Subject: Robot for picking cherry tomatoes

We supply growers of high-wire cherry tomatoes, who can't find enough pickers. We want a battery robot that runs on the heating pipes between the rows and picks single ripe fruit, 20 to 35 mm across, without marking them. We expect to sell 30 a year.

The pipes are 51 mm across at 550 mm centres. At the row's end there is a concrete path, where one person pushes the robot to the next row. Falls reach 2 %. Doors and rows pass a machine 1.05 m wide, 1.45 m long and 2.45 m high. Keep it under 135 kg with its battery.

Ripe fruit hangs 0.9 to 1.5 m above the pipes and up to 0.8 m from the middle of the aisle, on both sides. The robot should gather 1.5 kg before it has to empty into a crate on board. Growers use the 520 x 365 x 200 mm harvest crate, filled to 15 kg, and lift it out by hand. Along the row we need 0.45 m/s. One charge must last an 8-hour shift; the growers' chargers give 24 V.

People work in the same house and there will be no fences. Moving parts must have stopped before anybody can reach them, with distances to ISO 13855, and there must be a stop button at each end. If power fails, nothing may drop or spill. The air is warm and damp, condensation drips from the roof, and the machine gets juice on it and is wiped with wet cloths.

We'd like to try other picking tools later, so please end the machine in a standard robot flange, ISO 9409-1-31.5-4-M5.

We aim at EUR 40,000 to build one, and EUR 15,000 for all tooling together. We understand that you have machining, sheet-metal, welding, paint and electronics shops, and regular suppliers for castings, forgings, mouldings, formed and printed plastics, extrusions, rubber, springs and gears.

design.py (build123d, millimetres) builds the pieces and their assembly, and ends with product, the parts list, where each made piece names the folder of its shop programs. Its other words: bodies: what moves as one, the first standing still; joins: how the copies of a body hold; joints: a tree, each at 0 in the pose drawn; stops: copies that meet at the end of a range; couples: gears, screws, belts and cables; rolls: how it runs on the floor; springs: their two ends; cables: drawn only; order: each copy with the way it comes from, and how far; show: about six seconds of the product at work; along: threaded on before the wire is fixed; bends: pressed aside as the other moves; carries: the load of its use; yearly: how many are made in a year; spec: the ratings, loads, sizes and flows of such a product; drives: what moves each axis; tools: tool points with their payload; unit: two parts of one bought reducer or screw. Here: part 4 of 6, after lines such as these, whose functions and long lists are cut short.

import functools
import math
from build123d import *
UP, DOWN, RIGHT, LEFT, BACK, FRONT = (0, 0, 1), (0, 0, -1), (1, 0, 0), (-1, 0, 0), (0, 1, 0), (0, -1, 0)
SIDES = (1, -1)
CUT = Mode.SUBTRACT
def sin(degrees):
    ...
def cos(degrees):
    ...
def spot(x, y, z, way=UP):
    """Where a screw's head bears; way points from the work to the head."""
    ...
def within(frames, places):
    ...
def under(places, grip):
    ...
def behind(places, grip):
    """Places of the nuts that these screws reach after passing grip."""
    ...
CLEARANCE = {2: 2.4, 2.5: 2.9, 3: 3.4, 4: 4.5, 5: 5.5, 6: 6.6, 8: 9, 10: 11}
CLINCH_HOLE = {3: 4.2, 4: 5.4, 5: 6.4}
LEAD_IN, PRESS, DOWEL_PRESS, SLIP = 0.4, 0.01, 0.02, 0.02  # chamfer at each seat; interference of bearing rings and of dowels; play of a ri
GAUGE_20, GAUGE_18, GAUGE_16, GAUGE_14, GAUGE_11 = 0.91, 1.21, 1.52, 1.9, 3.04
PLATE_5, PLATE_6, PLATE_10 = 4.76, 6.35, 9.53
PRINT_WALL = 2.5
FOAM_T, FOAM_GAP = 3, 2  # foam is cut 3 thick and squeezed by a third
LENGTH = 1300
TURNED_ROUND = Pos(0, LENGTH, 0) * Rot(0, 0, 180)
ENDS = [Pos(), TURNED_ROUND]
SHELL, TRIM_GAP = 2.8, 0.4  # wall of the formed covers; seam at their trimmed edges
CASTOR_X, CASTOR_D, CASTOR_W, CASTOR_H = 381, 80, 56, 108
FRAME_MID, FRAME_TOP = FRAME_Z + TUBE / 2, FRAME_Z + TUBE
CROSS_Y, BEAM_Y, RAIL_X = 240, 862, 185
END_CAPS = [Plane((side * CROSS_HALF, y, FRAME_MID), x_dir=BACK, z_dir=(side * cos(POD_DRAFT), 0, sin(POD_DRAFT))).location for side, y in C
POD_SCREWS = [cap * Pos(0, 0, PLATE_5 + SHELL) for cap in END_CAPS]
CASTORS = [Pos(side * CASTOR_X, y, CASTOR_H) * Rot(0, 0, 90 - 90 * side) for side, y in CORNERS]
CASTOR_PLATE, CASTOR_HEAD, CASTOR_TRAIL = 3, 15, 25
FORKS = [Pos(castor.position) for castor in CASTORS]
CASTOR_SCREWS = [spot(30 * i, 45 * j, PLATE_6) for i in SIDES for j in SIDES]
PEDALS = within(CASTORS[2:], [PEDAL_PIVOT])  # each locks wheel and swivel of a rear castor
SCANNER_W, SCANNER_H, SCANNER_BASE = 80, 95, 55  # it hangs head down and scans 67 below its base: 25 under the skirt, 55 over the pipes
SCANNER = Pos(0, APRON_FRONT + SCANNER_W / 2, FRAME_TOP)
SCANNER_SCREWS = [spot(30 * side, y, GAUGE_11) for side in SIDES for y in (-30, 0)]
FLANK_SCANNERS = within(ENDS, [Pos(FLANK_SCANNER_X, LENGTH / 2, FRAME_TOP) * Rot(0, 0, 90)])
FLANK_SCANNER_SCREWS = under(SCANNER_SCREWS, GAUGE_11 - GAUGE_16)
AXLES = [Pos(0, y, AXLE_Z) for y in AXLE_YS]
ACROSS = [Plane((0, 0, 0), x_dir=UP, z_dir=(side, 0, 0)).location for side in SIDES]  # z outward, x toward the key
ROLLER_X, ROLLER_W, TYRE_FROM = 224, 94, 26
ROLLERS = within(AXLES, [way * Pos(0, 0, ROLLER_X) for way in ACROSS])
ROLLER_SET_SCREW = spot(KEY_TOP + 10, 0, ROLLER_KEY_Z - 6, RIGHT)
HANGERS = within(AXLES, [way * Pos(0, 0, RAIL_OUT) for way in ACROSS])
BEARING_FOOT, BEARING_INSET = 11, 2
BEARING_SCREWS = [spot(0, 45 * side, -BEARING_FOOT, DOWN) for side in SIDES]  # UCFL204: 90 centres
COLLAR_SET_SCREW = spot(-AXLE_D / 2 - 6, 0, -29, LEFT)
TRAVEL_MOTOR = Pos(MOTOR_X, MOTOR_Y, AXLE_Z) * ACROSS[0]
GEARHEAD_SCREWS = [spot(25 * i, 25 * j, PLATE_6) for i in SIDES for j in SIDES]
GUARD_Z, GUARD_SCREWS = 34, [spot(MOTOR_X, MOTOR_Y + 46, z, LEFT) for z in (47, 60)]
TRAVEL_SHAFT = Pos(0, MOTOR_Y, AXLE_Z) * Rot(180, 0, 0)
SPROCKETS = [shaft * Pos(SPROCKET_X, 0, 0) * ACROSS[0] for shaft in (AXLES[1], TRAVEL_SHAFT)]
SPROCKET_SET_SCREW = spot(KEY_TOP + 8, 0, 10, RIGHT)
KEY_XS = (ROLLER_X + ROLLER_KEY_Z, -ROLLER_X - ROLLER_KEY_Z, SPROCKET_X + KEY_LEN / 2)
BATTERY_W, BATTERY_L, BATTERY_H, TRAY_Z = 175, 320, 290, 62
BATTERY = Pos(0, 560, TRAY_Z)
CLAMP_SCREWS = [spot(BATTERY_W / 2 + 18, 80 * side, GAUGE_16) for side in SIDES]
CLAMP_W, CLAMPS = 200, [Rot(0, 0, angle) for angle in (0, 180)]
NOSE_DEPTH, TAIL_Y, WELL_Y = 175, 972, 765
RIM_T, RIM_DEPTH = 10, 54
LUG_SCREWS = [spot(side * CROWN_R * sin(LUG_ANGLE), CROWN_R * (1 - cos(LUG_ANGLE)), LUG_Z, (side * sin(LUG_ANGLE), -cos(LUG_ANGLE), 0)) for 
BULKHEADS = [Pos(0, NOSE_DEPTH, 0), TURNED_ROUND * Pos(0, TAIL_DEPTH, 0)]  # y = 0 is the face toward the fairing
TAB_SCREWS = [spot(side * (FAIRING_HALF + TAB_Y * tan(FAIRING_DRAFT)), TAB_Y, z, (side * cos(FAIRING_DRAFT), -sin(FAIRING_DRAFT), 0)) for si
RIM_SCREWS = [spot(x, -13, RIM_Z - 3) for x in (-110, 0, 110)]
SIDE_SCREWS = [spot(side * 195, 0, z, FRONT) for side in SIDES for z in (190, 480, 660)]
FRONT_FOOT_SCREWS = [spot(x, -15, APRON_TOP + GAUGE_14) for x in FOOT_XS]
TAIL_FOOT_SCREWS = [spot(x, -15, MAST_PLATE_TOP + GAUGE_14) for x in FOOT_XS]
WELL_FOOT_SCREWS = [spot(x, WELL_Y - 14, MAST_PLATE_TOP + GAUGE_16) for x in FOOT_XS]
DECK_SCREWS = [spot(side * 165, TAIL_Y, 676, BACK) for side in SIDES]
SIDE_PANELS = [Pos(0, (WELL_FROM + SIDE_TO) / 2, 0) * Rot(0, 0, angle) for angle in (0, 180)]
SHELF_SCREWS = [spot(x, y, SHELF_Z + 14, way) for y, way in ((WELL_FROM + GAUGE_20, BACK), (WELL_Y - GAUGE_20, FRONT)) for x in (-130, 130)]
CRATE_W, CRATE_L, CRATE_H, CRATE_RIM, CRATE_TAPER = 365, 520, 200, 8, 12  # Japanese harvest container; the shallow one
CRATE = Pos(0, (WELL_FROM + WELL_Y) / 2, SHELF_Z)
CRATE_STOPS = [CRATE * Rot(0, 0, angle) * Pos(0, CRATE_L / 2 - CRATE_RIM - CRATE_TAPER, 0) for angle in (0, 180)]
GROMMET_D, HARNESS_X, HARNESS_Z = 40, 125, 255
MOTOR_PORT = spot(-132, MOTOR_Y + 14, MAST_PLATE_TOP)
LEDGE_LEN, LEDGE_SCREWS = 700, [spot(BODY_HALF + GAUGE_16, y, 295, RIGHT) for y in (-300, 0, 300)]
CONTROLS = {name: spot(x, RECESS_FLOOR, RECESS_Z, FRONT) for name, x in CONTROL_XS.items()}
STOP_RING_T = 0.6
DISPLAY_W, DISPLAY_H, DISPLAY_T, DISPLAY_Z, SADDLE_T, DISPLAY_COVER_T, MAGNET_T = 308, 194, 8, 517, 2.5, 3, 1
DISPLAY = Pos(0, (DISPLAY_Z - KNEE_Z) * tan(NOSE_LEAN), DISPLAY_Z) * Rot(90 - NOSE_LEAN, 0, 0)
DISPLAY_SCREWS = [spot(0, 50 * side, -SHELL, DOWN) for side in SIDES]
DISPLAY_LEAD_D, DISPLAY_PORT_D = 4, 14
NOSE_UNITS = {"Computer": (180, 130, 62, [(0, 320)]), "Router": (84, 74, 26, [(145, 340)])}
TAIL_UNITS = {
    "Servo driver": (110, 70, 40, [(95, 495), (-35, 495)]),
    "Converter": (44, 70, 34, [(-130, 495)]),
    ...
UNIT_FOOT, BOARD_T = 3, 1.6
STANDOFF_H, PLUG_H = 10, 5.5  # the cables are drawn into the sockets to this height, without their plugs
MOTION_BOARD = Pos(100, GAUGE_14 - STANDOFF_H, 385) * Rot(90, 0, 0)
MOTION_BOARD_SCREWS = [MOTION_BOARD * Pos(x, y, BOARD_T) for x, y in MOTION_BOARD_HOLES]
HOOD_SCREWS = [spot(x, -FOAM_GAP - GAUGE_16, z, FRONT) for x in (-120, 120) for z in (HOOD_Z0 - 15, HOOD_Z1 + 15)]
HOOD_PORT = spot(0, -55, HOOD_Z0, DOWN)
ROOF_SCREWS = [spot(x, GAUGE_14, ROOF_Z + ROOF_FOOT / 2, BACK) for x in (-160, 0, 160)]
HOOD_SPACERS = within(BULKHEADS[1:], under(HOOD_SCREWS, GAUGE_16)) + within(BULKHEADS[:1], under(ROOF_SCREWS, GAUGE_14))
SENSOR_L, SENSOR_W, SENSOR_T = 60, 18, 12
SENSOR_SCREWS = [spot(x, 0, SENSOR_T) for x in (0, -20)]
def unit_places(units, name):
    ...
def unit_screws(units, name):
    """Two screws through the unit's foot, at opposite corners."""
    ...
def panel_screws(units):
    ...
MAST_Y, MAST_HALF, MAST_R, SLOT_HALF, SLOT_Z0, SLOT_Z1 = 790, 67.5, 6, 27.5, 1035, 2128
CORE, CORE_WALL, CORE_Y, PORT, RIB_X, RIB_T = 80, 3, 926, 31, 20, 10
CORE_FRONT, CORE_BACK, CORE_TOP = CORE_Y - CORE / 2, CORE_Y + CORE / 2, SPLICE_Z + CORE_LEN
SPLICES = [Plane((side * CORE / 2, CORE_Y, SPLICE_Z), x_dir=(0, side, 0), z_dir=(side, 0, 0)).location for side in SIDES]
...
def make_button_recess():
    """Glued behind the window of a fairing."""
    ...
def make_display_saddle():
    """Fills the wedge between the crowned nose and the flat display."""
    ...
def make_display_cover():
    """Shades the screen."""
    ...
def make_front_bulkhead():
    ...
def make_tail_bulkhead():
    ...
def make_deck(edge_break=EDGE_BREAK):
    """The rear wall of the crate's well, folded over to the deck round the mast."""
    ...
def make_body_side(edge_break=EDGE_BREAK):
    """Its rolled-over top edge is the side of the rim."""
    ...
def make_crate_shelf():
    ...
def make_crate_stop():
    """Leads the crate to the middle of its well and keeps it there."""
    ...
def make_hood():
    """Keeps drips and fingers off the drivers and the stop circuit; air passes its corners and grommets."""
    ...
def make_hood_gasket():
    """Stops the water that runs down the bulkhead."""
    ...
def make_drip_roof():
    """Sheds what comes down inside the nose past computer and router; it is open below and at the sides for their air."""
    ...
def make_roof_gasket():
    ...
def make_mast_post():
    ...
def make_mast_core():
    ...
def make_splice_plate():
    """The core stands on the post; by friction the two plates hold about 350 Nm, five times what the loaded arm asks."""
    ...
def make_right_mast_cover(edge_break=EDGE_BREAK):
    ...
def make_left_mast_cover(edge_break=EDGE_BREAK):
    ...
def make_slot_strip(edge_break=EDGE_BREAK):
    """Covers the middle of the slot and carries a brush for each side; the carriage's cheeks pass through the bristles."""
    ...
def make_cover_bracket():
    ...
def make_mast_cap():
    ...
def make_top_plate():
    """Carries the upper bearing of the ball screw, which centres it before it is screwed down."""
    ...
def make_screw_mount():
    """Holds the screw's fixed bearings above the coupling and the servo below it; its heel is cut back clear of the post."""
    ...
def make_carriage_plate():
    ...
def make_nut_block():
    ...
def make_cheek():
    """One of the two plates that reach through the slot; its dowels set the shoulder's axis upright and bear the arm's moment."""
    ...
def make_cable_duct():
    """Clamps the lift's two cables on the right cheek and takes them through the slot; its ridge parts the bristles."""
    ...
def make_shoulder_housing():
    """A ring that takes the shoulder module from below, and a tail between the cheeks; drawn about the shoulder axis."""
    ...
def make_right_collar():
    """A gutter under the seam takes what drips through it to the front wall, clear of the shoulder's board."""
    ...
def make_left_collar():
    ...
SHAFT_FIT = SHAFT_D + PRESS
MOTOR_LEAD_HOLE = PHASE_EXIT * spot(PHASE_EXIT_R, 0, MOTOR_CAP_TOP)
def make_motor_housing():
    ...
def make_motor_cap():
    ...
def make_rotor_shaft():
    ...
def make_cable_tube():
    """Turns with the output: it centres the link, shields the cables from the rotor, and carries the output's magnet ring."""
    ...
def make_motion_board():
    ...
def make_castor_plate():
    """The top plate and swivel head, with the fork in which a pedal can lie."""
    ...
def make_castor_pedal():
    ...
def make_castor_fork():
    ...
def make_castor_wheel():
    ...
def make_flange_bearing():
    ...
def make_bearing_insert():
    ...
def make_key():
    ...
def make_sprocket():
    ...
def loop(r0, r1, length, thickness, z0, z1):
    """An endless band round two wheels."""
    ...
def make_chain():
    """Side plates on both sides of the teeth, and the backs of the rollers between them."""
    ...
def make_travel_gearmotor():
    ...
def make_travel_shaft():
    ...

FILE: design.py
TERMINALS = [(x, BATTERY_L / 2 - 30) for x in (55, -55)]


def make_battery():
    with BuildPart() as part:
        panel(Plane.XY, oblong(-BATTERY_W / 2, BATTERY_W / 2, -BATTERY_L / 2, BATTERY_L / 2, 8), BATTERY_H)
        fillet(part.edges().group_by(Axis.Z)[0] + top_edges(part), 3)
        for x, y in TERMINALS:
            disc(20, BATTERY_H, BATTERY_H + 14, x, y)
    return part.part


def make_scanner():
    with BuildPart() as part:
        panel(level(-SCANNER_BASE), oblong(-SCANNER_W / 2, SCANNER_W / 2, -SCANNER_W / 2, SCANNER_W / 2, 4), SCANNER_BASE)
        turned([(0, -SCANNER_BASE), (62, -SCANNER_BASE), (74, 14 - SCANNER_H), (74, -SCANNER_H, 3), (0, -SCANNER_H)])
        drill(SCANNER_SCREWS, 5, 9, GAUGE_11)
    return part.part


def make_crate():
    wall = 2.5
    outline = lambda inset, z: level(z) * shape(oblong(inset - CRATE_W / 2, CRATE_W / 2 - inset, inset - CRATE_L / 2, CRATE_L / 2 - inset, 28 - inset))
    with BuildPart() as part:
        loft([outline(CRATE_RIM + CRATE_TAPER, 0), outline(CRATE_RIM, CRATE_H)])
        for z, height in ((CRATE_H - 5, 5), (CRATE_H - 55, 3)):
            extrude(outline(0, z), height)
        loft([outline(CRATE_RIM + CRATE_TAPER + wall, wall), outline(CRATE_RIM + wall, CRATE_H)], mode=CUT)
        with BuildSketch(Plane.XZ):
            with Locations((0, CRATE_H - 30)):
                SlotOverall(110, 28)
            with Locations((0, 75)), GridLocations(36, 0, 8, 1):
                Rectangle(12, 70)
        extrude(amount=CRATE_L, both=True, mode=CUT)
    return part.part


def make_display():
    with BuildPart() as part:
        panel(level(SADDLE_T), oblong(-DISPLAY_W / 2, DISPLAY_W / 2, -DISPLAY_H / 2, DISPLAY_H / 2, 4), DISPLAY_T)
        drill(DISPLAY_SCREWS, 4, 7, SHELL + SADDLE_T)
    return part.part


def make_magnet_strip():
    with BuildPart() as part:
        block(6 - DISPLAY_W / 2, DISPLAY_W / 2 - 6, -6, 6, 0, MAGNET_T)
    return part.part


def control(thread, front, depth):
    """A panel control: its head as (diameter, z) rows before the panel, its threaded neck and its contacts behind."""
    with BuildPart() as part:
        turned([(0, -depth), (thread - 2, -depth), (thread - 2, -14), (thread, -14), (thread, 0), *front, (0, front[-1][1])])
    return part.part


def make_status_lamp():
    return control(8, [(10, 0), (10, 2), (6, 4)], 24)


def make_reset_button():
    return control(22, [(25, 0), (25, 3, 1), (17, 3), (17, 4.5, 0.5)], 38)


def make_key_switch():
    return control(16, [(20, 0), (20, 5, 1.5), (9, 5), (9, 8, 0.5)], 36)


def make_stop_button():
    return control(22, [(25, 0), (25, 7), (19, 7), (19, 10), (29, 10, 1), (29, 18, 3)], 46)


def make_isolator():
    return control(22, [(26, 0), (26, 4, 1), (18, 4), (16, 13, 1)], 46)


def make_charge_socket():
    return control(16, [(21, 0), (21, 9, 1)], 26)


@functools.cache
def make_ring(bore, outside, z0, z1):
    """Spacers, bushes, ring nuts, seals, magnet rings, motor stacks and the rings of bearings."""
    with BuildPart() as part:
        ring(bore, outside, z0, z1)
    return part.part


def make_grommet(sheet):
    with BuildPart() as part:
        turned([(GROMMET_D - 6, 2), (GROMMET_D + 6, 2), (GROMMET_D + 6, 0), (GROMMET_D, 0), (GROMMET_D, -sheet), (GROMMET_D + 6, -sheet), (GROMMET_D + 6, -sheet - 2), (GROMMET_D - 6, -sheet - 2)])
    return part.part


def make_unit(units, name, fins=0):
    """An enclosed electrical unit, with a terminal strip at its top and its foot."""
    width, height, depth, _ = units[name]
    with BuildPart() as part:
        panel(Plane.XY, oblong(-width / 2, width / 2, -height / 2, height / 2, 2), depth)
        for end in SIDES:
            block(3 - width / 2, width / 2 - 3, end * height / 2, end * (height / 2 + 4), 10, 24)
        if fins:
            with Locations((0, 0, depth)), GridLocations((width - 8) / fins, 0, fins, 1):
                Box((width - 8) / fins - 2.5, height, 20, mode=CUT)
        drill(unit_screws(units, name), CLEARANCE[4], UNIT_FOOT)
        drill(unit_screws(units, name), 9, depth, -depth)
    return part.part


def make_sensor():
    with BuildPart() as part:
        panel(Plane.XY, oblong(-28, SENSOR_L - 28, -SENSOR_W / 2, SENSOR_W / 2, 2), SENSOR_T)
        drill(SENSOR_SCREWS, CLEARANCE[3], SENSOR_T)
    return part.part


def make_guide_rail():
    with BuildPart() as part:
        panel(Plane.XY, both_sides([(GUIDE / 2, 0), (GUIDE / 2, -5), (5.5, -7), (5.5, -9), (GUIDE / 2, -11), (GUIDE / 2, -GUIDE)]), GUIDE_LEN)
        drill(GUIDE_SCREWS, CLEARANCE[4], GUIDE_GRIP)
        drill(GUIDE_SCREWS, 7.5, 6, -6)
    return part.part


def make_guide_block():
    with BuildPart() as part:
        block(-17, 17, -BLOCK_H, -4.3, -30.7, 30.7)
        panel(level(-31), both_sides([(7.55, 0), (7.55, -5), (5.55, -7), (5.55, -9), (7.55, -11), (7.55, -GUIDE - 0.05)]), 62, CUT)
        drill(BLOCK_SCREWS, 4, 5.5, BLOCK_GRIP)
    return part.part


SCREW_END, SUPPORT_TOP = MOUNT_Z0 + 42, MOUNT_Z1 + SUPPORT_FLANGE


def make_ball_screw():
    with BuildPart() as part:
        turned([(0, SCREW_END), (10, SCREW_END, 0.5), (10, SCREW_END + 17), (12, SCREW_END + 17), (12, SUPPORT_TOP), (SCREW_D, SUPPORT_TOP),
                (SCREW_D, CORE_TOP - 3), (13, CORE_TOP - 3), (13, CORE_TOP), (10, CORE_TOP), (10, CORE_TOP + 11, 0.5), (0, CORE_TOP + 11)])
    return part.part


def make_ball_nut():
    with BuildPart() as part:
        disc(48, NECK_Z1, NECK_Z1 + NUT_FLANGE)
        block(-20, 20, -30, 30, NECK_Z0, NECK_Z1 + NUT_FLANGE, Mode.INTERSECT)
        disc(27.97, NECK_Z1 - 45, NECK_Z1)
        disc(SCREW_D + 0.1, NECK_Z0, NECK_Z1 + NUT_FLANGE, mode=CUT)
        drill(within([Pos(0, -SCREW_Y, 0)], NUT_SCREWS), CLEARANCE[5], NUT_FLANGE)
    return part.part


def make_screw_support():
    with BuildPart() as part:
        panel(level(MOUNT_Z1), oblong(-22, 22, -22, 22, 5), SUPPORT_FLANGE)
        disc(35.97, MOUNT_Z1 - 17, MOUNT_Z1)
        disc(19.1, MOUNT_Z1 - 17, SUPPORT_TOP, mode=CUT)
        drill(within([Pos(0, -SCREW_Y, 0)], SUPPORT_SCREWS), CLEARANCE[4], SUPPORT_FLANGE)
    return part.part


def make_coupling():
    z0, z1 = COUPLING_Z, COUPLING_Z + COUPLING_LEN
    with BuildPart() as part:
        turned([(14, z0), (30, z0, 0.5), (30, z1, 0.5), (10, z1), (10, SCREW_END - 2), (14, SCREW_END - 2)])
        block(0, 16, -0.5, 0.5, z0, z1, CUT)
        drill(COUPLING_SCREWS, 6, 12, -12)
        drill(COUPLING_SCREWS, CLEARANCE[3], 4)
        drill(COUPLING_SCREWS, 3, 12, 4)
    return part.part


SERVO_LEN = 115


def make_lift_servo():
    with BuildPart() as part:
        panel(level(MOUNT_Z0 - SERVO_FLANGE), oblong(-30, 30, -30, 30, 4), SERVO_FLANGE)
        panel(level(MOUNT_Z0 - SERVO_LEN), both_sides([(12, -30), (30, -12), (30, 12), (12, 30)]), SERVO_LEN)
        disc(49.97, MOUNT_Z0, MOUNT_Z0 + 3)
        disc(14.1, MOUNT_Z0 - 30, MOUNT_Z0 + 3, mode=CUT)
        drill(within([Pos(0, -SCREW_Y, 0)], SERVO_SCREWS), CLEARANCE[5], SERVO_FLANGE)
    return part.part


def make_servo_shaft():
    with BuildPart() as part:
        disc(14, MOUNT_Z0 - 30, MOUNT_Z0 + 30)
    return part.part


def make_buffer():
    with BuildPart() as part:
        turned([(0, -8), (4, -8), (4, 0), (12, 0), (11, 20, 2), (0, 20)])
    return part.part


def slot_brush(side, parted_to):
    """Its back stiffens the strip, and its bristles reach behind the cover's edge; they are drawn parted where the carriage stands."""
    (wide, deep), tip, behind_cover = BRUSH_BACK, BRUSH_ROOT + BRISTLE_LEN, MAST_Y + GAUGE_18 + 0.05
    foot, length, root_y = level(SLOT_Z0 - BRUSH_OVER), SLOT_Z1 - SLOT_Z0 + 2 * BRUSH_OVER, STRIP_BACK + (deep - BRISTLE_T) / 2
    with BuildPart() as part:
        panel(foot, oblong(side * (BRUSH_ROOT - wide), side * BRUSH_ROOT, STRIP_BACK, STRIP_BACK + deep), length)
        panel(foot, [(side * BRUSH_ROOT, root_y), (side * tip, behind_cover), (side * tip, behind_cover + BRISTLE_T), (side * BRUSH_ROOT, root_y + BRISTLE_T)], length)
        block(side * (STRIP_HALF + 1), side * tip, MAST_Y, SCREW_Y, NECK_Z0 - 0.5, parted_to + 0.5, CUT)
    return part.part


def make_right_slot_brush():
    return slot_brush(1, DUCT_TOP)


def make_left_slot_brush():
    return slot_brush(-1, NECK_Z1)


def make_handle():
    low, high = HANDLE_ZS
    with BuildPart() as part:
        with BuildLine() as bow:
            FilletPolyline((0, HANDLE_Y, low), (0, HANDLE_Y + HANDLE_OUT, low), (0, HANDLE_Y + HANDLE_OUT, high), (0, HANDLE_Y, high), radius=30)
        with BuildSketch(Plane((0, HANDLE_Y, low), z_dir=BACK)):
            Circle(HANDLE_D / 2)
        sweep(path=bow.line)
        for z in HANDLE_ZS:
            panel(Plane.XZ.offset(-HANDLE_Y - HANDLE_FOOT), oblong(-RIB_X - 9, RIB_X + 9, z - 13, z + 13, 8), HANDLE_FOOT)
        drill(HANDLE_SCREWS, CLEARANCE[6], HANDLE_FOOT)
    return part.part


def make_chain_end():
    """End bracket of the energy chain, open at top and bottom for its two cables."""
    with BuildPart() as part:
        block(0, CHAIN_END_W, -10, 10, -CHAIN_END_H / 2, CHAIN_END_H / 2)
        block(4, CHAIN_END_W, -8, 8, -CHAIN_END_H / 2 + 4, CHAIN_END_H / 2 - 4, CUT)
        block(7.5, 22, -7, 7, -CHAIN_END_H / 2, CHAIN_END_H / 2, CUT)
        drill(CHAIN_END_SCREWS, CLEARANCE[3], 4)
    return part.part


def make_cable_clip():
    with BuildPart() as part:
        panel(level(-8), oblong(0, 23, -8, 8), 16)
        panel(level(-8), oblong(3, 21, -6, 6, 2), 16, CUT)
    return part.part


def make_encoder_ring():
    with BuildPart() as part:
        ring(CABLE_TUBE_D + 0.04, ENCODER_D, OUTPUT_RING_Z, CABLE_TUBE_TOP - ENCODER_HUB_H)
        ring(CABLE_TUBE_D + 0.04, ENCODER_HUB_D, CABLE_TUBE_TOP - ENCODER_HUB_H, CABLE_TUBE_TOP)
        drill([ENCODER_SET_SCREW], 3, 8)
    return part.part


def make_reducer_case():
    with BuildPart() as part:
        turned([(OUTPUT_D + 0.1, 3), (REDUCER_D, 3, LEAD_IN), (REDUCER_D, REDUCER_H), (44, REDUCER_H), (44, 18.05), (OUTPUT_D + 0.1, 18.05)])
        drill(CASE_SCREWS, 3, 12, FLOOR_T + MOTOR_FLANGE_Z - REDUCER_H)
    return part.part


def make_reducer_output():
    with BuildPart() as part:
        turned([(46, 0), (OUTPUT_D, 0), (OUTPUT_D, 18), (43.2, 18), (43.2, 3), (46, 3)])
        drill(OUTPUT_SCREWS, 4, 11, WEB_T)
        drill(behind([OUTPUT_DOWEL], 0), 3.02, 11)
    return part.part


def make_wrist_actuator():
    top = OUTER_Z0 + 32
    with BuildPart() as part:
        turned([(47.5, WRIST_OUTPUT_Z), (51.95, WRIST_OUTPUT_Z, LEAD_IN), (51.95, WRIST_FLANGE_Z), (72, WRIST_FLANGE_Z), (72, OUTER_Z0), (56.95, OUTER_Z0), (56.95, OUTER_Z0 + 3),
                (55, OUTER_Z0 + 4), (55, top, 1), (14.1, top), (14.1, WRIST_FLANGE_Z + 0.05), (43.6, WRIST_FLANGE_Z + 0.05), (43.6, WRIST_OUTPUT_Z + 1), (47.5, WRIST_OUTPUT_Z + 1)])
        drill(WRIST_SCREWS, CLEARANCE[3], 30)
    return part.part


def make_wrist_output():
    with BuildPart() as part:
        turned([(SPIGOT_D, WRIST_OUTPUT_Z), (WRIST_OUTPUT_D, WRIST_OUTPUT_Z), (WRIST_OUTPUT_D, WRIST_FLANGE_Z), (14, WRIST_FLANGE_Z), (14, OUTER_Z0 + 32),
                (11, OUTER_Z0 + 32), (11, WRIST_OUTPUT_Z + 2.5), (SPIGOT_D, WRIST_OUTPUT_Z + 2.5)])
        drill(WRIST_SHAFT_SCREWS, 3, 6.5, 15)
    return part.part


def make_lead_coupler():
    with BuildPart() as part:
        panel(level(-COUPLER_AXIS - 3), oblong(-COUPLER_LEN / 2, COUPLER_LEN / 2, -4, 4, 1), COUPLER_AXIS + 3 - OUTER_WALL)
        drill([Pos()], 3, 5.5, OUTER_WALL)
    return part.part


def make_vent_plug():
    with BuildPart() as part:
        turned([(0, -6), (6, -6, 0.5), (6, 0), (11, 0), (11, 3.5, 1.2), (0, 3.5)])
        socket(3, 3.5, 2)
    return part.part


def make_nose_pin():
    with BuildPart() as part:
        turned([(0, -TOE_INSERT), (4, -TOE_INSERT, 0.5), (4, 0), (PIN_D - 0.01, 0, 0.2), (PIN_D - 0.01, NOSE_PIN_LEN), (NOSE_PIN_HEAD, NOSE_PIN_LEN),
                (NOSE_PIN_HEAD, NOSE_PIN_LEN + 4, 0.4), (0, NOSE_PIN_LEN + 4)])
        socket(2.5, NOSE_PIN_LEN + 4, 2.5)
    return part.part


def make_pick_motor():
    with BuildPart() as part:
        disc(22, PICK_MOTOR_Z0, PICK_MOTOR_Z1)
        disc(6.1, PICK_MOTOR_Z0, PICK_MOTOR_Z0 + 10, mode=CUT)
        drill(PICK_MOTOR_SCREWS, 2.5, 6, STUB_GRIP)
    return part.part


def make_pick_shaft():
    with BuildPart() as part:
        disc(5.98, PICK_MOTOR_Z0 - PICK_SHAFT_LEN, PICK_MOTOR_Z0 + 10)
        block(-3, 3, 2.5, 3, ROLLER_Z0, PICK_MOTOR_Z0 - 2, CUT)  # the flat for the set screw
    return part.part


SOCKET_TIP, SOCKET_NUT_H, MOTOR_PLUG_END, SOCKET_BACK = 10, 3, 32, -16


def make_motor_socket():
    """Goes in from inside the wrist block, where its collar seals."""
    with BuildPart() as part:
        turned([(0, SOCKET_BACK), (9, SOCKET_BACK), (9, -BLOCK_WALL - 3), (11, -BLOCK_WALL - 3), (11, -BLOCK_WALL), (SOCKET_D, -BLOCK_WALL), (SOCKET_D, SOCKET_TIP, 0.5), (0, SOCKET_TIP)])
    return part.part


def make_motor_plug():
    with BuildPart() as part:
        turned([(0, SOCKET_TIP), (SOCKET_D, SOCKET_TIP), (SOCKET_D, SOCKET_NUT_H + 1), (11, SOCKET_NUT_H + 1, 0.5), (11, MOTOR_PLUG_END - 8), (6, MOTOR_PLUG_END), (0, MOTOR_PLUG_END)])
    return part.part


def make_belt():
    with BuildPart() as part:
        loop(NOSE_ROLLER_D / 2, DRUM_D / 2, FINGER_LEN, BELT_T, ROLLER_Z0 + 0.5, ROLLER_Z1 - 0.5)
    return part.part


def make_gate_servo():
    """The worm's case on the hinge line, and its motor lying forward under the lid."""
    with BuildPart() as part:
        panel(Plane.XZ.offset(-17), oblong(GATE_X - 14.25, GATE_X + 14.25, GATE_Z - 11.5, LID_Z, 3), 34)
        drill([spot(GATE_X + 55, 0, GATE_Z + 17, RIGHT)], 24.4, 42, mode=Mode.ADD)
        drill([spot(GATE_X, 17, GATE_Z, BACK)], 8.1, 34)
        drill(GATE_SERVO_SCREWS, 2.5, 7, 3)
    return part.part


def make_gate_horn():
    with BuildPart() as part:
        drill([spot(GATE_X, HORN_Y, GATE_Z, BACK)], 8, 2 * HORN_Y, mode=Mode.ADD)
        drill([spot(GATE_X, side * HORN_Y, GATE_Z, (0, side, 0)) for side in SIDES], 20.5, 2.9, mode=Mode.ADD)
        drill(HORN_SCREWS, 2.5, 2.9, YOKE_ARM)
    return part.part


def make_head_camera():
    with BuildPart() as part:
        panel(Plane.XY, oblong(-HEAD_CAMERA_W / 2, HEAD_CAMERA_W / 2, -HEAD_CAMERA_W / 2, HEAD_CAMERA_W / 2, 5), HEAD_CAMERA_T)
        drill([spot(9 * side, 0, HEAD_CAMERA_T) for side in SIDES], 9, 1)
        drill(HEAD_CAMERA_SCREWS, 3, 6, 4)
    return part.part


def make_row_camera():
    with BuildPart() as part:
        panel(Plane.XY, oblong(-45, 45, -12.5, 12.5, 8), 25)
        drill([spot(x, 0, 25) for x in (-32, -18, 11, 32)], 9, 1)
        drill(ROW_SCREWS, 3, 4, 3)
    return part.part


def make_camera_hub():
    with BuildPart() as part:
        panel(Plane.XY, oblong(-20, 20, -15, 15, 2), HUB_H)
        drill(HUB_SCREWS, CLEARANCE[3], HUB_H)
    return part.part


def make_row_lamp():
    with BuildPart() as part:
        panel(Plane.XY, oblong(-42, 42, -7, 7, 4), 20)
        drill(ROW_SCREWS, 3, 4, 3)
    return part.part


# ================================================================ standard parts
CAP_HEAD = {2.5: (4.5, 2), 3: (5.5, 2.5), 4: (7, 3), 5: (8.5, 4), 6: (10, 5), 8: (13, 6), 10: (16, 8)}  # head, key
BUTTON_HEAD = {3: (5.7, 2), 4: (7.6, 2.5), 5: (9.5, 3), 6: (10.5, 4)}
LOCK_NUT = {8: (13, 6.8, 9.2)}  # key, height of the hexagon and of the whole
CLINCH_BODY = {3: (6.3, 1.5), 4: (7.9, 2), 5: (8.7, 2)}


def hexagon(key):
    return [(key / 2 / cos(30) * cos(60 * k), key / 2 / cos(30) * sin(60 * k)) for k in range(6)]


def socket(key, top, depth):
    panel(level(top - depth), hexagon(key), depth, CUT)

@functools.cache
def make_standard(name):
    """A screw, nut, insert, standoff or pin, by its standard's name."""
    kind, sizes = name.split()
    size, length = ([float(number) for number in sizes.lstrip("M").split("x")] + [0])[:2]
    with BuildPart() as part:
        if kind == "ISO4762":
            head, key = CAP_HEAD[size]
            turned([(0, -length), (size, -length, 0.12 * size), (size, 0), (head, 0), (head, size, 0.1 * size), (0, size)])
            socket(key, size, 0.55 * size)
        elif kind == "ISO7380":
            head, key = BUTTON_HEAD[size]
            turned([(0, -length), (size, -length, 0.12 * size), (size, 0), (head, 0), (head, 0.08 * size), (0.9 * head, 0.22 * size), (0.77 * size, 0.55 * size), (0, 0.55 * size)])
            socket(key * 0.95, 0.55 * size, 0.35 * size)
        elif kind == "ISO4026":
            turned([(0, -length), (size, -length, 0.12 * size), (size, 0), (0, 0)])
            socket(size / 2, 0, 0.39 * length)
        elif kind == "ISO7040":
            key, metal, height = LOCK_NUT[size]
            panel(Plane.XY, hexagon(key), metal)
            disc(0.95 * key, metal, height)
            disc(size, 0, height, mode=CUT)
        elif kind == "CLINCH":
            body, height = CLINCH_BODY[size]
            turned([(size, -0.9), (CLINCH_HOLE[size], -0.9), (CLINCH_HOLE[size], 0), (body, 0), (body, height), (size, height)])
        elif kind == "STANDOFF":
            ring(size, CLINCH_HOLE[size], 0, length)
        elif kind == "INSERT":
            ring(size, size + 1, -length, 0)
        else:
            turned([(0, 0), (size, 0, 0.3), (size, length, 0.3), (0, length)])
    return part.part


def bearing_ring(bore, outside, width, inner):
    race = bore + 0.32 * (outside - bore)
    return make_ring(bore, race, 0, width) if inner else make_ring(race + 0.1, outside, 0, width)


def ring_nut(thread):
    return make_ring(thread, thread + (7 if thread > 10 else 3), -PRINT_WALL - 5, -PRINT_WALL)


# ================================================================ fixings: standard, body, places, and what they are pressed into
# Screws in tapped metal, set screws included, are fitted with medium threadlocker.
NOSE, TAIL = BULKHEADS
LIFT_AXIS = Pos(0, SCREW_Y, 0)
RAIL_SENSORS, SCANNERS = within(CASTORS[::3], [PAD_SENSOR]), within(ENDS, [SCANNER])
HANDS = list(zip(("left", "right"), SIDES, FINGERS, DRUMS))
FIXINGS = {
    "castor": ("ISO4762 M8x20", "frame", within(CASTORS, CASTOR_SCREWS)),
    "castor nut": ("ISO7040 M8", "frame", behind(within(CASTORS, CASTOR_SCREWS), CASTOR_PLATE + PLATE_6)),
    "bearing": ("ISO4762 M10x25", "frame", within(HANGERS, BEARING_SCREWS)),
    "gearhead": ("ISO4762 M6x20", "frame", within([TRAVEL_MOTOR], GEARHEAD_SCREWS)),
    **{f"{end} collar": ("ISO4026 M6x6", f"{end} axle", within(HANGERS[2 * k:2 * k + 2], [COLLAR_SET_SCREW])) for k, end in enumerate(("front", "rear"))},
    **{f"{end} roller": ("ISO4026 M5x10", f"{end} axle", within(ROLLERS[2 * k:2 * k + 2], [ROLLER_SET_SCREW])) for k, end in enumerate(("front", "rear"))},
    "guard": ("ISO7380 M4x12", "frame", GUARD_SCREWS),
    "guard nut": ("CLINCH M4", "frame", behind(GUARD_SCREWS, PLATE_6 + GAUGE_16), "Chain guard-1"),
    "axle sprocket": ("ISO4026 M5x8", "rear axle", [SPROCKETS[0] * SPROCKET_SET_SCREW]),
    "motor sprocket": ("ISO4026 M5x8", "travel shaft", [SPROCKETS[1] * SPROCKET_SET_SCREW]),
    "scanner": ("ISO7380 M5x10", "frame", within(SCANNERS, SCANNER_SCREWS)),
    "flank scanner": ("ISO7380 M5x8", "frame", within(FLANK_SCANNERS, FLANK_SCANNER_SCREWS)),
    "pad sensor": ("ISO4762 M3x16", "frame", within(RAIL_SENSORS, SENSOR_SCREWS)),
    "clamp": ("ISO7380 M5x8", "frame", within([BATTERY], within(CLAMPS, CLAMP_SCREWS))),
    "clamp nut": ("CLINCH M5", "frame", behind(within([BATTERY], within(CLAMPS, CLAMP_SCREWS)), 2 * GAUGE_16), "Battery tray-1"),
    "front foot": ("ISO7380 M5x8", "frame", within([NOSE], FRONT_FOOT_SCREWS)),
    "front foot nut": ("CLINCH M5", "frame", behind(within([NOSE], FRONT_FOOT_SCREWS), GAUGE_14 + GAUGE_11), "Apron-1"),
    **{f"lug nut {k + 1}": ("CLINCH M5", "frame", behind(within([end], LUG_SCREWS), SHELL + 0.04 + GAUGE_11), f"Apron-{k + 1}") for k, end in enumerate(ENDS)},
    "tail foot": ("ISO7380 M5x8", "frame", within([TAIL], TAIL_FOOT_SCREWS)),
    "deck foot": ("ISO7380 M5x8", "frame", WELL_FOOT_SCREWS),
    "deck": ("ISO7380 M4x8", "frame", DECK_SCREWS),
    "deck nut": ("CLINCH M4", "frame", behind(DECK_SCREWS, GAUGE_14 + GAUGE_16) + behind(SHELF_SCREWS[2:], GAUGE_20 + GAUGE_16), "Deck-1"),
    "shelf": ("ISO7380 M4x8", "frame", SHELF_SCREWS),
    "shelf nut": ("CLINCH M4", "frame", behind(SHELF_SCREWS[:2], GAUGE_20 + GAUGE_14), "Front bulkhead-1"),
    "crate sensor": ("ISO4762 M3x16", "frame", within([CRATE_SENSOR], SENSOR_SCREWS)),
    "crate sensor nut": ("CLINCH M3", "frame", behind(within([CRATE_SENSOR], SENSOR_SCREWS), SENSOR_T + GAUGE_16), "Deck-1"),
    "side": ("ISO7380 M4x8", "frame", within(BULKHEADS, SIDE_SCREWS)),
    **{f"side nut {k + 1}": ("CLINCH M4", "frame", behind([place for place in within(BULKHEADS, SIDE_SCREWS) if place.position.X * side > 0], GAUGE_14 + GAUGE_16), f"Body side-{k + 1}")
       for k, side in enumerate(SIDES)},
    **{f"ledge {k + 1}": ("ISO7380 M4x8", "frame", within([at], LEDGE_SCREWS)) for k, at in enumerate(SIDE_PANELS)},
    **{f"ledge nut {k + 1}": ("CLINCH M4", "frame", behind(within([at], LEDGE_SCREWS), 2 * GAUGE_16), f"Body side-{k + 1}") for k, at in enumerate(SIDE_PANELS)},
    **{f"{end} tab nut": ("CLINCH M5", "frame", behind(within([frame], TAB_SCREWS), SHELL + 0.04 + GAUGE_14), host)
       for end, frame, host in (("nose", NOSE, "Front bulkhead-1"), ("tail", TAIL, "Tail bulkhead-1"))},
    **{f"{end} rim nut": ("CLINCH M4", "frame", behind(within([frame], RIM_SCREWS), RIM_T - 3 + GAUGE_14), host)
       for end, frame, host in (("nose", NOSE, "Front bulkhead-1"), ("tail", TAIL, "Tail bulkhead-1"))},
    "fairing": ("ISO7380 M5x10", "frame", within(ENDS, LUG_SCREWS) + within(BULKHEADS, TAB_SCREWS)),
    "rim": ("ISO7380 M4x12", "frame", within(BULKHEADS, RIM_SCREWS)),
    "pod": ("ISO7380 M5x10", "frame", POD_SCREWS),
    "display": ("ISO7380 M4x10", "frame", within([DISPLAY], DISPLAY_SCREWS)),
    "nose unit": ("ISO7380 M4x8", "frame", within([NOSE], panel_screws(NOSE_UNITS))),
    "tail unit": ("ISO7380 M4x8", "frame", within([TAIL], panel_screws(TAIL_UNITS))),
    **{f"{end} unit nut": ("CLINCH M4", "frame", behind(within([frame], panel_screws(units)), UNIT_FOOT + GAUGE_14), host)
       for end, frame, units, host in (("nose", NOSE, NOSE_UNITS, "Front bulkhead-1"), ("tail", TAIL, TAIL_UNITS, "Tail bulkhead-1"))},
    "motion board": ("ISO4762 M3x6", "frame", within([TAIL], MOTION_BOARD_SCREWS)),
    "standoff": (f"STANDOFF M3x{STANDOFF_H}", "frame", under(within([TAIL], MOTION_BOARD_SCREWS), BOARD_T + STANDOFF_H), "Tail bulkhead-1"),
    "hood": ("ISO7380 M4x8", "frame", within([TAIL], HOOD_SCREWS)),
    "hood nut": ("CLINCH M4", "frame", behind(within([TAIL], HOOD_SCREWS), GAUGE_16 + FOAM_GAP + GAUGE_14), "Tail bulkhead-1"),
    "roof": ("ISO7380 M4x8", "frame", within([NOSE], ROOF_SCREWS)),
    "roof nut": ("CLINCH M4", "frame", behind(within([NOSE], ROOF_SCREWS), GAUGE_14 + FOAM_GAP + GAUGE_16), "Drip roof-1"),
    # mast
    "core foot": ("ISO4762 M8x25", "frame", CORE_FOOT_SCREWS),
    "core top": ("ISO4762 M8x35", "frame", CORE_TOP_SCREWS),
    "splice": ("ISO7380 M6x20", "frame", within(SPLICES, POST_SPLICE_SCREWS + CORE_SPLICE_SCREWS)),
    "gusset": ("ISO4762 M6x12", "frame", GUSSET_SCREWS),
    "guide pin": ("ISO2338 3x10", "frame", under(GUIDE_PINS, GUIDE_PIN_LEN - GUIDE_PIN_PROUD), "Mast core-1"),
    "guide": ("ISO4762 M4x20", "frame", within(GUIDES, GUIDE_SCREWS)),
    "mount": ("ISO4762 M6x25", "frame", MOUNT_SCREWS),
    "mount dowel": ("ISO2338 6x16", "frame", under(MOUNT_DOWELS, DOWEL_LEN / 2), "Mast core-1"),
    "support": ("ISO4762 M4x20", "frame", SUPPORT_SCREWS),
    "servo": ("ISO4762 M5x16", "frame", SERVO_SCREWS),
    "coupling": ("ISO4762 M3x12", "lift screw", within([LIFT_AXIS], COUPLING_SCREWS)),
    "limit sensor": ("ISO4762 M3x16", "frame", within(LIMIT_SENSORS, SENSOR_SCREWS)),
    "fixed chain end": ("ISO4762 M3x8", "frame", within(CHAIN_ENDS[:1], CHAIN_END_SCREWS)),
    "bracket": ("ISO7380 M4x10", "frame", BRACKET_SCREWS),
    "bracket nut": ("CLINCH M4", "frame", behind(COVER_LOW_SCREWS, STRIP_BACK - MAST_Y + GAUGE_14), "Cover bracket-1"),
    "mast cover": ("ISO7380 M4x10", "frame", COVER_TOP_SCREWS + COVER_LOW_SCREWS + COVER_BACK_SCREWS),
    "mast cap": ("ISO4762 M4x12", "frame", CAP_SCREWS),
    "handle": ("ISO4762 M6x16", "frame", HANDLE_SCREWS),
    # carriage
    "block": ("ISO4762 M4x10", "carriage", within(BLOCKS, BLOCK_SCREWS)),
    "nut block": ("ISO4762 M5x20", "carriage", NUT_BLOCK_SCREWS),
    "nut block dowel": ("ISO2338 4x12", "carriage", under(NUT_BLOCK_DOWELS, 12), "Carriage plate-1"),
    "ball nut": ("ISO4762 M5x20", "carriage", NUT_SCREWS),
    "cheek to nut": ("ISO4762 M6x16", "carriage", [place for side in SIDES for place in across(CHEEK_X, CHEEK_NUT_HOLES, side)]),
    "cheek to arm": ("ISO4762 M6x16", "carriage", [place for side in SIDES for place in across(CHEEK_X, CHEEK_ARM_HOLES, side)]),
    **{f"{name} dowel": ("ISO2338 6x16", "carriage", [place for side in SIDES for place in across(CHEEK_X - DOWEL_LEN, holes, side)], host)
       for name, holes, host in (("cheek to nut", CHEEK_NUT_DOWELS, "Nut block-1"), ("cheek to arm", CHEEK_ARM_DOWELS, "Shoulder housing-1"))},
    "shoulder stop": ("ISO8734 10x55", "carriage", within([Pos(0, SHOULDER_Y, 0)], under(SHOULDER_STOPS, SHOULDER_PIN_LEN - SHOULDER_SLEEVE_LEN)), "Shoulder housing-1"),
    "duct": ("ISO7380 M3x8", "carriage", across(CHEEK_X + DUCT_TAB, CHEEK_DUCT_HOLES, 1)),
    "moving chain end": ("ISO4762 M3x10", "carriage", within(CHAIN_ENDS[1:], CHAIN_END_SCREWS)),
    "hub": ("ISO4762 M3x20", "carriage", within([HUB], HUB_SCREWS)),
    "collar": ("ISO4762 M4x8", "carriage", [place for side in SIDES for place in across(COLLAR_SEAT, CHEEK_COLLAR_HOLES, side)]),
    **{f"row camera {k + 1}": ("ISO4762 M3x6", "carriage", within([ROW_CAMERAS[k], ROW_LAMPS[k]], ROW_SCREWS)) for k in range(2)},
    # arm
    "link cover": ("ISO7380 M3x8", "inner link", within([INNER], LINK_COVER_SCREWS)),
    "barrel lid": ("ISO7380 M3x8", "inner link", within([INNER], BARREL_LID_SCREWS)),
    "channel lid": ("ISO7380 M3x8", "inner link", within([INNER], CHANNEL_LID_SCREWS)),
    "link lid": ("ISO7380 M3x8", "outer link", within([OUTER], OUTER_LID_SCREWS)),
    "inner stop": ("ISO8734 8x28", "inner link", under([INNER * INNER_STOP], ELBOW_PIN_LEN - ELBOW_SLEEVE_LEN), "Inner link-1"),
    "outer stop": ("ISO8734 8x28", "outer link", under([OUTER * OUTER_STOP], ELBOW_PIN_LEN - ELBOW_SLEEVE_LEN), "Outer link-1"),
    "coupler": ("ISO7380 M3x8", "outer link", [OUTER * FLANK_SCREW]),
    "wrist": ("ISO4762 M3x30", "outer link", within([WRIST], WRIST_SCREWS)),
    "wrist shaft": ("ISO4762 M3x20", "head", within([HEAD], WRIST_SHAFT_SCREWS)),
    "flange": ("ISO4762 M5x16", "head", within([HEAD], FLANGE_SCREWS)),
    "flange dowel": ("ISO2338 5x10", "head", [HEAD * FLANGE_DOWEL], "Wrist block-1"),
    "housing stop": ("ISO8734 3x8", "outer link", [WRIST * HOUSING_STOP], "Wrist housing-1"),
    "block stop": ("ISO8734 3x8", "head", [HEAD * BLOCK_STOP], "Wrist block-1"),
    # head
    "block lid": ("ISO4762 M3x10", "head", within([HEAD], BLOCK_LID_SCREWS)),
    "head board": ("ISO4762 M3x6", "head", within([HEAD], HEAD_BOARD_SCREWS)),
    "head board insert": ("INSERT M3x4", "head", under(within([HEAD], HEAD_BOARD_SCREWS), BOARD_T), "Block lid-1"),
    "head camera": ("ISO4762 M3x8", "head", within([HEAD * HEAD_CAMERA.location], HEAD_CAMERA_SCREWS)),
    "bridge": ("ISO4762 M3x10", "head", within([HEAD], sum(BRIDGE_SCREWS, []))),
    "gate stop": ("ISO7380 M3x8", "head", within([HEAD], GATE_STOP_SCREWS)),
    "gate servo": ("ISO4762 M2.5x8", "head", within([HEAD], GATE_SERVO_SCREWS)),
    "side frame": ("ISO4762 M4x12", "head", [HEAD * place for side in SIDES for place in sideways(FRAME_SEAT, FRAME_HOLES, side)]),
    "side plate": ("ISO7380 M3x8", "head", [HEAD * place for side in SIDES for place in sideways(HEAD_HALF, PLATE_HOLES, side)]),
    "horn": ("ISO4762 M2.5x6", "gate", within([HEAD], HORN_SCREWS)),
    "gate": ("ISO7380 M3x8", "gate", within([HEAD], GATE_SCREWS)),
    "gate insert": ("INSERT M3x4", "gate", under(within([HEAD], GATE_SCREWS), GATE_T), "Gate yoke-1"),
}
for k, (joint, fixed, moving, link) in enumerate((("shoulder", "carriage", "inner link", "Inner link-1"), ("elbow", "inner link", "outer link", "Outer link-1"))):
    FIXINGS |= {
        f"{joint} case": ("ISO4762 M3x25", fixed, within([MODULES[k]], CASE_SCREWS)),
        f"{joint} cap": ("ISO4762 M3x20", fixed, within([MODULES[k]], MOTOR_CAP_SCREWS)),
        f"{joint} output": ("ISO4762 M4x16", moving, within([OUTPUTS[k]], OUTPUT_SCREWS)),
        f"{joint} dowel": ("ISO2338 3x10", moving, [OUTPUTS[k] * OUTPUT_DOWEL], link),
        f"{joint} encoder": ("ISO4026 M3x6", moving, [OUTPUTS[k] * ENCODER_SET_SCREW]),  # 0.1 Nm at most, on the thin tube
    }
for k, (hand, side, finger, drum) in enumerate(HANDS):
    FIXINGS |= {
        f"{hand} frame insert": ("INSERT M3x4", "head", within([HEAD], sideways(PLATE_IN, PLATE_HOLES[::2], side) + sideways(PLATE_IN - HOPPER_T, PLATE_HOLES[1::2], side)
                                                               + under(BRIDGE_SCREWS[k], BRIDGE_PAD)), f"{hand.title()} side frame-1"),
        f"{hand} toe insert": ("INSERT M4x6", "head", behind([HEAD * NOSE_PINS[k]], TOE_INSERT), f"{hand.title()} side frame-1"),
        f"{hand} finger": ("ISO4762 M3x8", f"{hand} finger", within([finger], FINGER_SCREWS)),
        f"{hand} finger insert": ("INSERT M3x4", f"{hand} finger", [finger * spot(screw.position.X, 0, ROLLER_Z1 + 0.5) for screw in FINGER_SCREWS], f"Finger-{k + 1}"),
        f"{hand} motor": ("ISO4762 M2.5x12", f"{hand} finger", within([drum], PICK_MOTOR_SCREWS)),
        f"{hand} low draw": ("ISO4762 M2.5x12", f"{hand} finger", [finger * LOW_DRAW_SCREW]),
        f"{hand} high draw": ("ISO4762 M3x30", f"{hand} finger", [finger * HIGH_DRAW_SCREW]),
        f"{hand} drum": ("ISO4026 M3x8", f"{hand} drum", [drum * DRUM_SET_SCREW]),
    }
KINDS = {"ISO4762": "Cap screw", "ISO7380": "Button screw", "ISO4026": "Set screw", "ISO7040": "Lock nut", "CLINCH": "Clinch nut", "STANDOFF": "Standoff", "INSERT": "Insert",
         "ISO2338": "Dowel", "ISO8734": "Stop pin"}


def piece_name(standard):
    kind, sizes = standard.split()
    return f"{KINDS[kind]} {sizes}"


def fitted(standard):
    """Every copy of one standard part, in its place."""
    return [place * make_standard(standard) for row in FIXINGS.values() if row[0] == standard for place in row[2]]


def fixing_copies(name):
    rows = list(FIXINGS.values())
    standard, _, places, *_ = FIXINGS[name]
    before = sum(len(row[2]) for row in rows[:list(FIXINGS).index(name)] if row[0] == standard)
    return [f"{piece_name(standard)}-{before + k + 1}" for k in range(len(places))]


CASTOR_WHEELS = [fork * Pos(0, -CASTOR_TRAIL, CASTOR_D / 2 - CASTOR_H) * ACROSS[0] for fork in FORKS]
KEYS = [axle * Pos(x, 0, 0) for axle in AXLES for x in KEY_XS[:2]] + [shaft * Pos(KEY_XS[2], 0, 0) for shaft in (AXLES[1], TRAVEL_SHAFT)]
ROTOR_BEARINGS = within(MODULES, [Pos(0, 0, z) for z in ROTOR_BEARING_ZS])
WRIST_BEARINGS = [WRIST * Pos(0, 0, WRIST_BEARING_Z + k * WRIST_BEARING[2]) for k in range(2)]
PICK_BEARINGS = within(FINGERS, [Pos(0, 0, ROLLER_Z0), Pos(0, 0, ROLLER_Z1 - PICK_BEARING[2]), Pos(FINGER_LEN, 0, FINGER_Z0)])
DRUM_BEARINGS = within(DRUMS, [Pos(0, 0, DRUM_BEARING_Z)])
SPRINGS = [HEAD * spot(SPRING_X, side * SPRING_Y, SPRING_Z, (0, side, 0)) for side in SIDES]
WALL_GROMMETS = [NOSE * spot(-HARNESS_X, 0, HARNESS_Z, FRONT), *[TAIL * spot(side * HARNESS_X, 0, HARNESS_Z, FRONT) for side in SIDES]]
THIN_GROMMETS = [*[spot(side * HARNESS_X, WELL_Y, HARNESS_Z, FRONT) for side in SIDES], TAIL * HOOD_PORT]
STOP_AT = Pos(0, 0, STOP_RING_T)

if __name__ == "__main__":
    assembly = Compound(children=[
        *[Pos(0, y, FRAME_MID) * part for part in [make_cross_member()] for y in (CROSS_Y, LENGTH - CROSS_Y)],  # Cross member
        *[Pos(side * RAIL_X, LENGTH / 2, FRAME_MID) * Rot(0, 0, 90) * make_frame_rail() for side in SIDES],  # Frame rail
        Pos(0, BEAM_Y, FRAME_MID) * make_mast_beam(),  # Mast beam-1
        *[at * make_end_cap() for at in END_CAPS],  # End cap
        *[at * make_castor_pad() for at in CASTORS],  # Castor pad
        *[at * make_hanger() for at in HANGERS],  # Hanger
        Pos() * make_mast_plate(),  # Mast plate-1
        Pos() * make_gusset(),  # Gusset-1
        TRAVEL_MOTOR * make_motor_plate(),  # Motor plate-1
        Pos() * make_chain_shroud(),  # Chain shroud-1
        *[end * make_apron() for end in ENDS],  # Apron
        *[at * make_scanner_arm() for at in FLANK_SCANNERS],  # Scanner arm
        BATTERY * make_battery_tray(),  # Battery tray-1
        *[at * make_castor_plate() for at in CASTORS],  # Castor plate

        *[at * make_castor_fork() for at in FORKS],  # Castor fork
        *[at * make_castor_wheel() for at in CASTOR_WHEELS],  # Castor wheel
        *[at * make_castor_pedal() for at in PEDALS],  # Castor pedal
        *[at * make_axle() for at in AXLES],  # Axle
        *[at * make_flange_bearing() for at in HANGERS],  # Flange bearing
        *[at * make_bearing_insert() for at in HANGERS],  # Bearing insert
        *[at * Pos(0, 0, -BEARING_INSET) * make_axle_spacer() for at in HANGERS],  # Axle spacer
        *[at * make_rail_roller() for at in ROLLERS],  # Rail roller
        *[at * Pos(0, 0, TYRE_FROM) * make_tyre() for at in ROLLERS],  # Tyre
        *[at * make_key() for at in KEYS],  # Key
        *[at * make_sprocket() for at in SPROCKETS],  # Sprocket
        SPROCKETS[0] * Rot(0, 0, 90) * make_chain(),  # Chain-1
        Pos() * make_chain_guard(),  # Chain guard-1
        TRAVEL_MOTOR * make_travel_gearmotor(),  # Travel gearmotor-1
        TRAVEL_SHAFT * make_travel_shaft(),  # Travel shaft-1
        *[at * make_scanner() for at in SCANNERS + FLANK_SCANNERS],  # Safety scanner
        BATTERY * make_battery(),  # Battery-1
        *[BATTERY * at * make_battery_clamp() for at in CLAMPS],  # Battery clamp
        *[BATTERY * at * make_clamp_pad() for at in CLAMPS],  # Clamp pad
        NOSE * make_front_bulkhead(),  # Front bulkhead-1
        TAIL * make_tail_bulkhead(),  # Tail bulkhead-1
        Pos() * make_deck(),  # Deck-1
        *[at * make_body_side() for at in SIDE_PANELS],  # Body side
        *[at * make_pod_ledge() for at in SIDE_PANELS],  # Pod ledge
        Pos() * make_crate_shelf(),  # Crate shelf-1
        *[at * make_crate_stop() for at in CRATE_STOPS],  # Crate stop
        CRATE * make_crate(),  # Crate-1
        *[at * make_grommet(GAUGE_14) for at in WALL_GROMMETS],  # Bulkhead grommet
        *[at * make_grommet(GAUGE_16) for at in THIN_GROMMETS],  # Grommet
        MOTOR_PORT * make_grommet(PLATE_5),  # Plate grommet-1
        *[NOSE * at * make_unit(NOSE_UNITS, "Computer", 20) for at in unit_places(NOSE_UNITS, "Computer")],  # Computer
        *[NOSE * at * make_unit(NOSE_UNITS, "Router") for at in unit_places(NOSE_UNITS, "Router")],  # Router
        *[TAIL * at * make_unit(TAIL_UNITS, "Servo driver", 12) for at in unit_places(TAIL_UNITS, "Servo driver")],  # Servo driver
        *[TAIL * at * make_unit(TAIL_UNITS, "Converter", 5) for at in unit_places(TAIL_UNITS, "Converter")],  # Converter
        *[TAIL * at * make_unit(TAIL_UNITS, "Safety relay") for at in unit_places(TAIL_UNITS, "Safety relay")],  # Safety relay
        *[TAIL * at * make_unit(TAIL_UNITS, "Brake relay") for at in unit_places(TAIL_UNITS, "Brake relay")],  # Brake relay
        *[TAIL * at * make_unit(TAIL_UNITS, "Contactor") for at in unit_places(TAIL_UNITS, "Contactor")],  # Contactor
        *[TAIL * at * make_unit(TAIL_UNITS, "Fuse holder") for at in unit_places(TAIL_UNITS, "Fuse holder")],  # Fuse holder
        *[TAIL * at * make_unit(TAIL_UNITS, "Terminal block") for at in unit_places(TAIL_UNITS, "Terminal block")],  # Terminal block
        *[TAIL * at * make_unit(TAIL_UNITS, "Shunt regulator", 9) for at in unit_places(TAIL_UNITS, "Shunt regulator")],  # Shunt regulator
        TAIL * MOTION_BOARD * make_motion_board(),  # Motion board-1
        TAIL * make_hood_gasket(),  # Hood gasket-1
        *[at * make_ring(4.5, 8, -FOAM_GAP, 0) for at in HOOD_SPACERS],  # Hood spacer
        TAIL * make_hood(),  # Hood-1
        NOSE * make_roof_gasket(),  # Roof gasket-1
        NOSE * make_drip_roof(),  # Drip roof-1
        *[at * make_sensor() for at in [*LIMIT_SENSORS, CRATE_SENSOR, *RAIL_SENSORS]],  # Sensor
        Pos() * make_nose(),  # Nose-1
        TURNED_ROUND * make_tail(),  # Tail-1
        *[at * make_rim() for at in BULKHEADS],  # Rim
        *[at * make_rim_gasket() for at in BULKHEADS],  # Rim gasket
        Pos() * make_right_pod(),  # Right pod-1
        Pos() * make_left_pod(),  # Left pod-1
        *[end * make_button_recess() for end in ENDS],  # Button recess
        *[end * CONTROLS["lamp"] * make_status_lamp() for end in ENDS],  # Status lamp
        CONTROLS["button"] * make_reset_button(),  # Reset button-1
        CONTROLS["key"] * make_key_switch(),  # Key switch-1
        TURNED_ROUND * CONTROLS["button"] * make_isolator(),  # Isolator-1
        TURNED_ROUND * CONTROLS["key"] * make_charge_socket(),  # Charge socket-1
        *[end * CONTROLS["stop"] * STOP_AT * make_stop_button() for end in ENDS],  # Stop button
        *[end * CONTROLS["stop"] * make_ring(22.3, 44, 0, STOP_RING_T) for end in ENDS],  # Stop ring
        *[end * CONTROLS["lamp"] * ring_nut(8) for end in ENDS],  # Ring nut M8
        *[end * CONTROLS["key"] * ring_nut(16) for end in ENDS],  # Ring nut M16
        *[end * CONTROLS[name] * ring_nut(22) for end in ENDS for name in ("button", "stop")],  # Ring nut M22
        DISPLAY * make_display_saddle(),  # Display saddle-1
        DISPLAY * make_display(),  # Display-1
        DISPLAY * make_ring(DISPLAY_LEAD_D, DISPLAY_PORT_D + 1.2, -7, 1),  # Display bush-1
        *[DISPLAY * Pos(0, side * (DISPLAY_H / 2 - 8), SADDLE_T + DISPLAY_T) * make_magnet_strip() for side in SIDES],  # Magnet strip
        DISPLAY * Pos(0, 0, SADDLE_T + DISPLAY_T + MAGNET_T) * make_display_cover(),  # Display cover-1
        Pos() * make_mast_post(),  # Mast post-1
        Pos() * make_mast_core(),  # Mast core-1
        *[at * make_splice_plate() for at in SPLICES],  # Splice plate
        *[at * make_guide_rail() for at in GUIDES],  # Guide rail
        *[at * make_guide_block() for at in BLOCKS],  # Guide block
        Pos() * make_screw_mount(),  # Screw mount-1
        Pos() * make_top_plate(),  # Top plate-1
        LIFT_AXIS * make_ball_screw(),  # Ball screw-1
        LIFT_AXIS * make_ball_nut(),  # Ball nut-1
        LIFT_AXIS * make_screw_support(),  # Screw support-1
        LIFT_AXIS * make_ring(12, 19, SCREW_END + 17, SUPPORT_TOP),  # Support sleeve-1
        LIFT_AXIS * Pos(0, 0, CORE_TOP) * bearing_ring(10, 26, 8, True),  # Top bearing inner-1
        LIFT_AXIS * Pos(0, 0, CORE_TOP) * bearing_ring(10, 26, 8, False),  # Top bearing outer-1
        LIFT_AXIS * make_coupling(),  # Coupling-1
        LIFT_AXIS * make_lift_servo(),  # Lift servo-1
        LIFT_AXIS * make_servo_shaft(),  # Servo shaft-1
        *[at * make_buffer() for at in BUFFERS],  # Buffer
        *[at * make_chain_end() for at in CHAIN_ENDS],  # Chain end
        *[at * make_cable_clip() for at in CABLE_CLIPS + LINK_CLIPS],  # Cable clip
        Pos() * make_cover_bracket(),  # Cover bracket-1
        Pos() * make_slot_strip(),  # Slot strip-1
        Pos() * make_right_slot_brush(),  # Right slot brush-1
        Pos() * make_left_slot_brush(),  # Left slot brush-1
        Pos() * make_right_mast_cover(),  # Right mast cover-1
        Pos() * make_left_mast_cover(),  # Left mast cover-1
        Pos() * make_mast_cap(),  # Mast cap-1
        Pos() * make_handle(),  # Handle-1
        Pos() * make_carriage_plate(),  # Carriage plate-1
        Pos() * make_nut_block(),  # Nut block-1
        *[Pos(x, 0, 0) * make_cheek() for x in (NECK_HALF, -CHEEK_X)],  # Cheek
        Pos(0, SHOULDER_Y, 0) * make_shoulder_housing(),  # Shoulder housing-1
        Pos() * make_cable_duct(),  # Cable duct-1
        *[Pos(0, SHOULDER_Y, 0) * at * make_ring(SHOULDER_PIN - 0.2, SHOULDER_SLEEVE, 0, SHOULDER_SLEEVE_LEN) for at in SHOULDER_STOPS],  # Shoulder stop sleeve
        *[at * make_ring(ELBOW_PIN - 0.2, ELBOW_SLEEVE, 0, ELBOW_SLEEVE_LEN) for at in (INNER * INNER_STOP, OUTER * OUTER_STOP)],  # Elbow stop sleeve
        Pos() * make_right_collar(),  # Right collar-1
        Pos() * make_left_collar(),  # Left collar-1
        *[at * make_row_camera() for at in ROW_CAMERAS],  # Row camera
        HUB * make_camera_hub(),  # Camera hub-1
        *[at * make_row_lamp() for at in ROW_LAMPS],  # Row lamp
        *[at * make_reducer_case() for at in MODULES],  # Reducer case
        *[at * make_reducer_output() for at in OUTPUTS],  # Reducer output
        *[at * make_ring(WAVE_BORE, 43, WAVE_Z0, WAVE_Z1) for at in MODULES],  # Wave generator
        *[at * make_ring(OUTPUT_D - 2, OUTPUT_D + 7, 0, 3.4) for at in OUTPUTS],  # Joint seal
        *[at * make_motor_housing() for at in MODULES],  # Motor housing
        *[at * make_motor_cap() for at in MODULES],  # Motor cap
        *[at * make_ring(BUSH_BORE, BUSH_D + 0.1, -BUSH_LEN, 0) for at in [*within(MODULES, [MOTOR_LEAD_HOLE]), HEAD * LEAD_OUTLET, *within(DRUMS, [STUB_LEAD])]],  # Lead bush
        *[at * make_rotor_shaft() for at in MODULES],  # Rotor shaft
        *[at * bearing_ring(SHAFT_D, 26, 5, True) for at in ROTOR_BEARINGS],  # Rotor bearing inner
        *[at * bearing_ring(SHAFT_D, 26, 5, False) for at in ROTOR_BEARINGS],  # Rotor bearing outer
        MODULES[0] * make_ring(30.6, STATOR_D, STATOR_Z, STATOR_Z + 16),  # Shoulder stator-1
        MODULES[0] * make_ring(ROTOR_SEAT + 0.04, 30, STATOR_Z, STATOR_Z + 16),  # Shoulder rotor-1
        MODULES[1] * make_ring(30.6, STATOR_D, STATOR_Z, STATOR_Z + 11),  # Elbow stator-1
        MODULES[1] * make_ring(ROTOR_SEAT + 0.04, 30, STATOR_Z, STATOR_Z + 11),  # Elbow rotor-1
        *[at * make_ring(SHAFT_FIT + 0.04, ENCODER_D, MOTOR_CAP_TOP + 0.5, ROTOR_RING_TOP) for at in MODULES],  # Rotor encoder ring
        *[at * make_cable_tube() for at in OUTPUTS],  # Cable tube
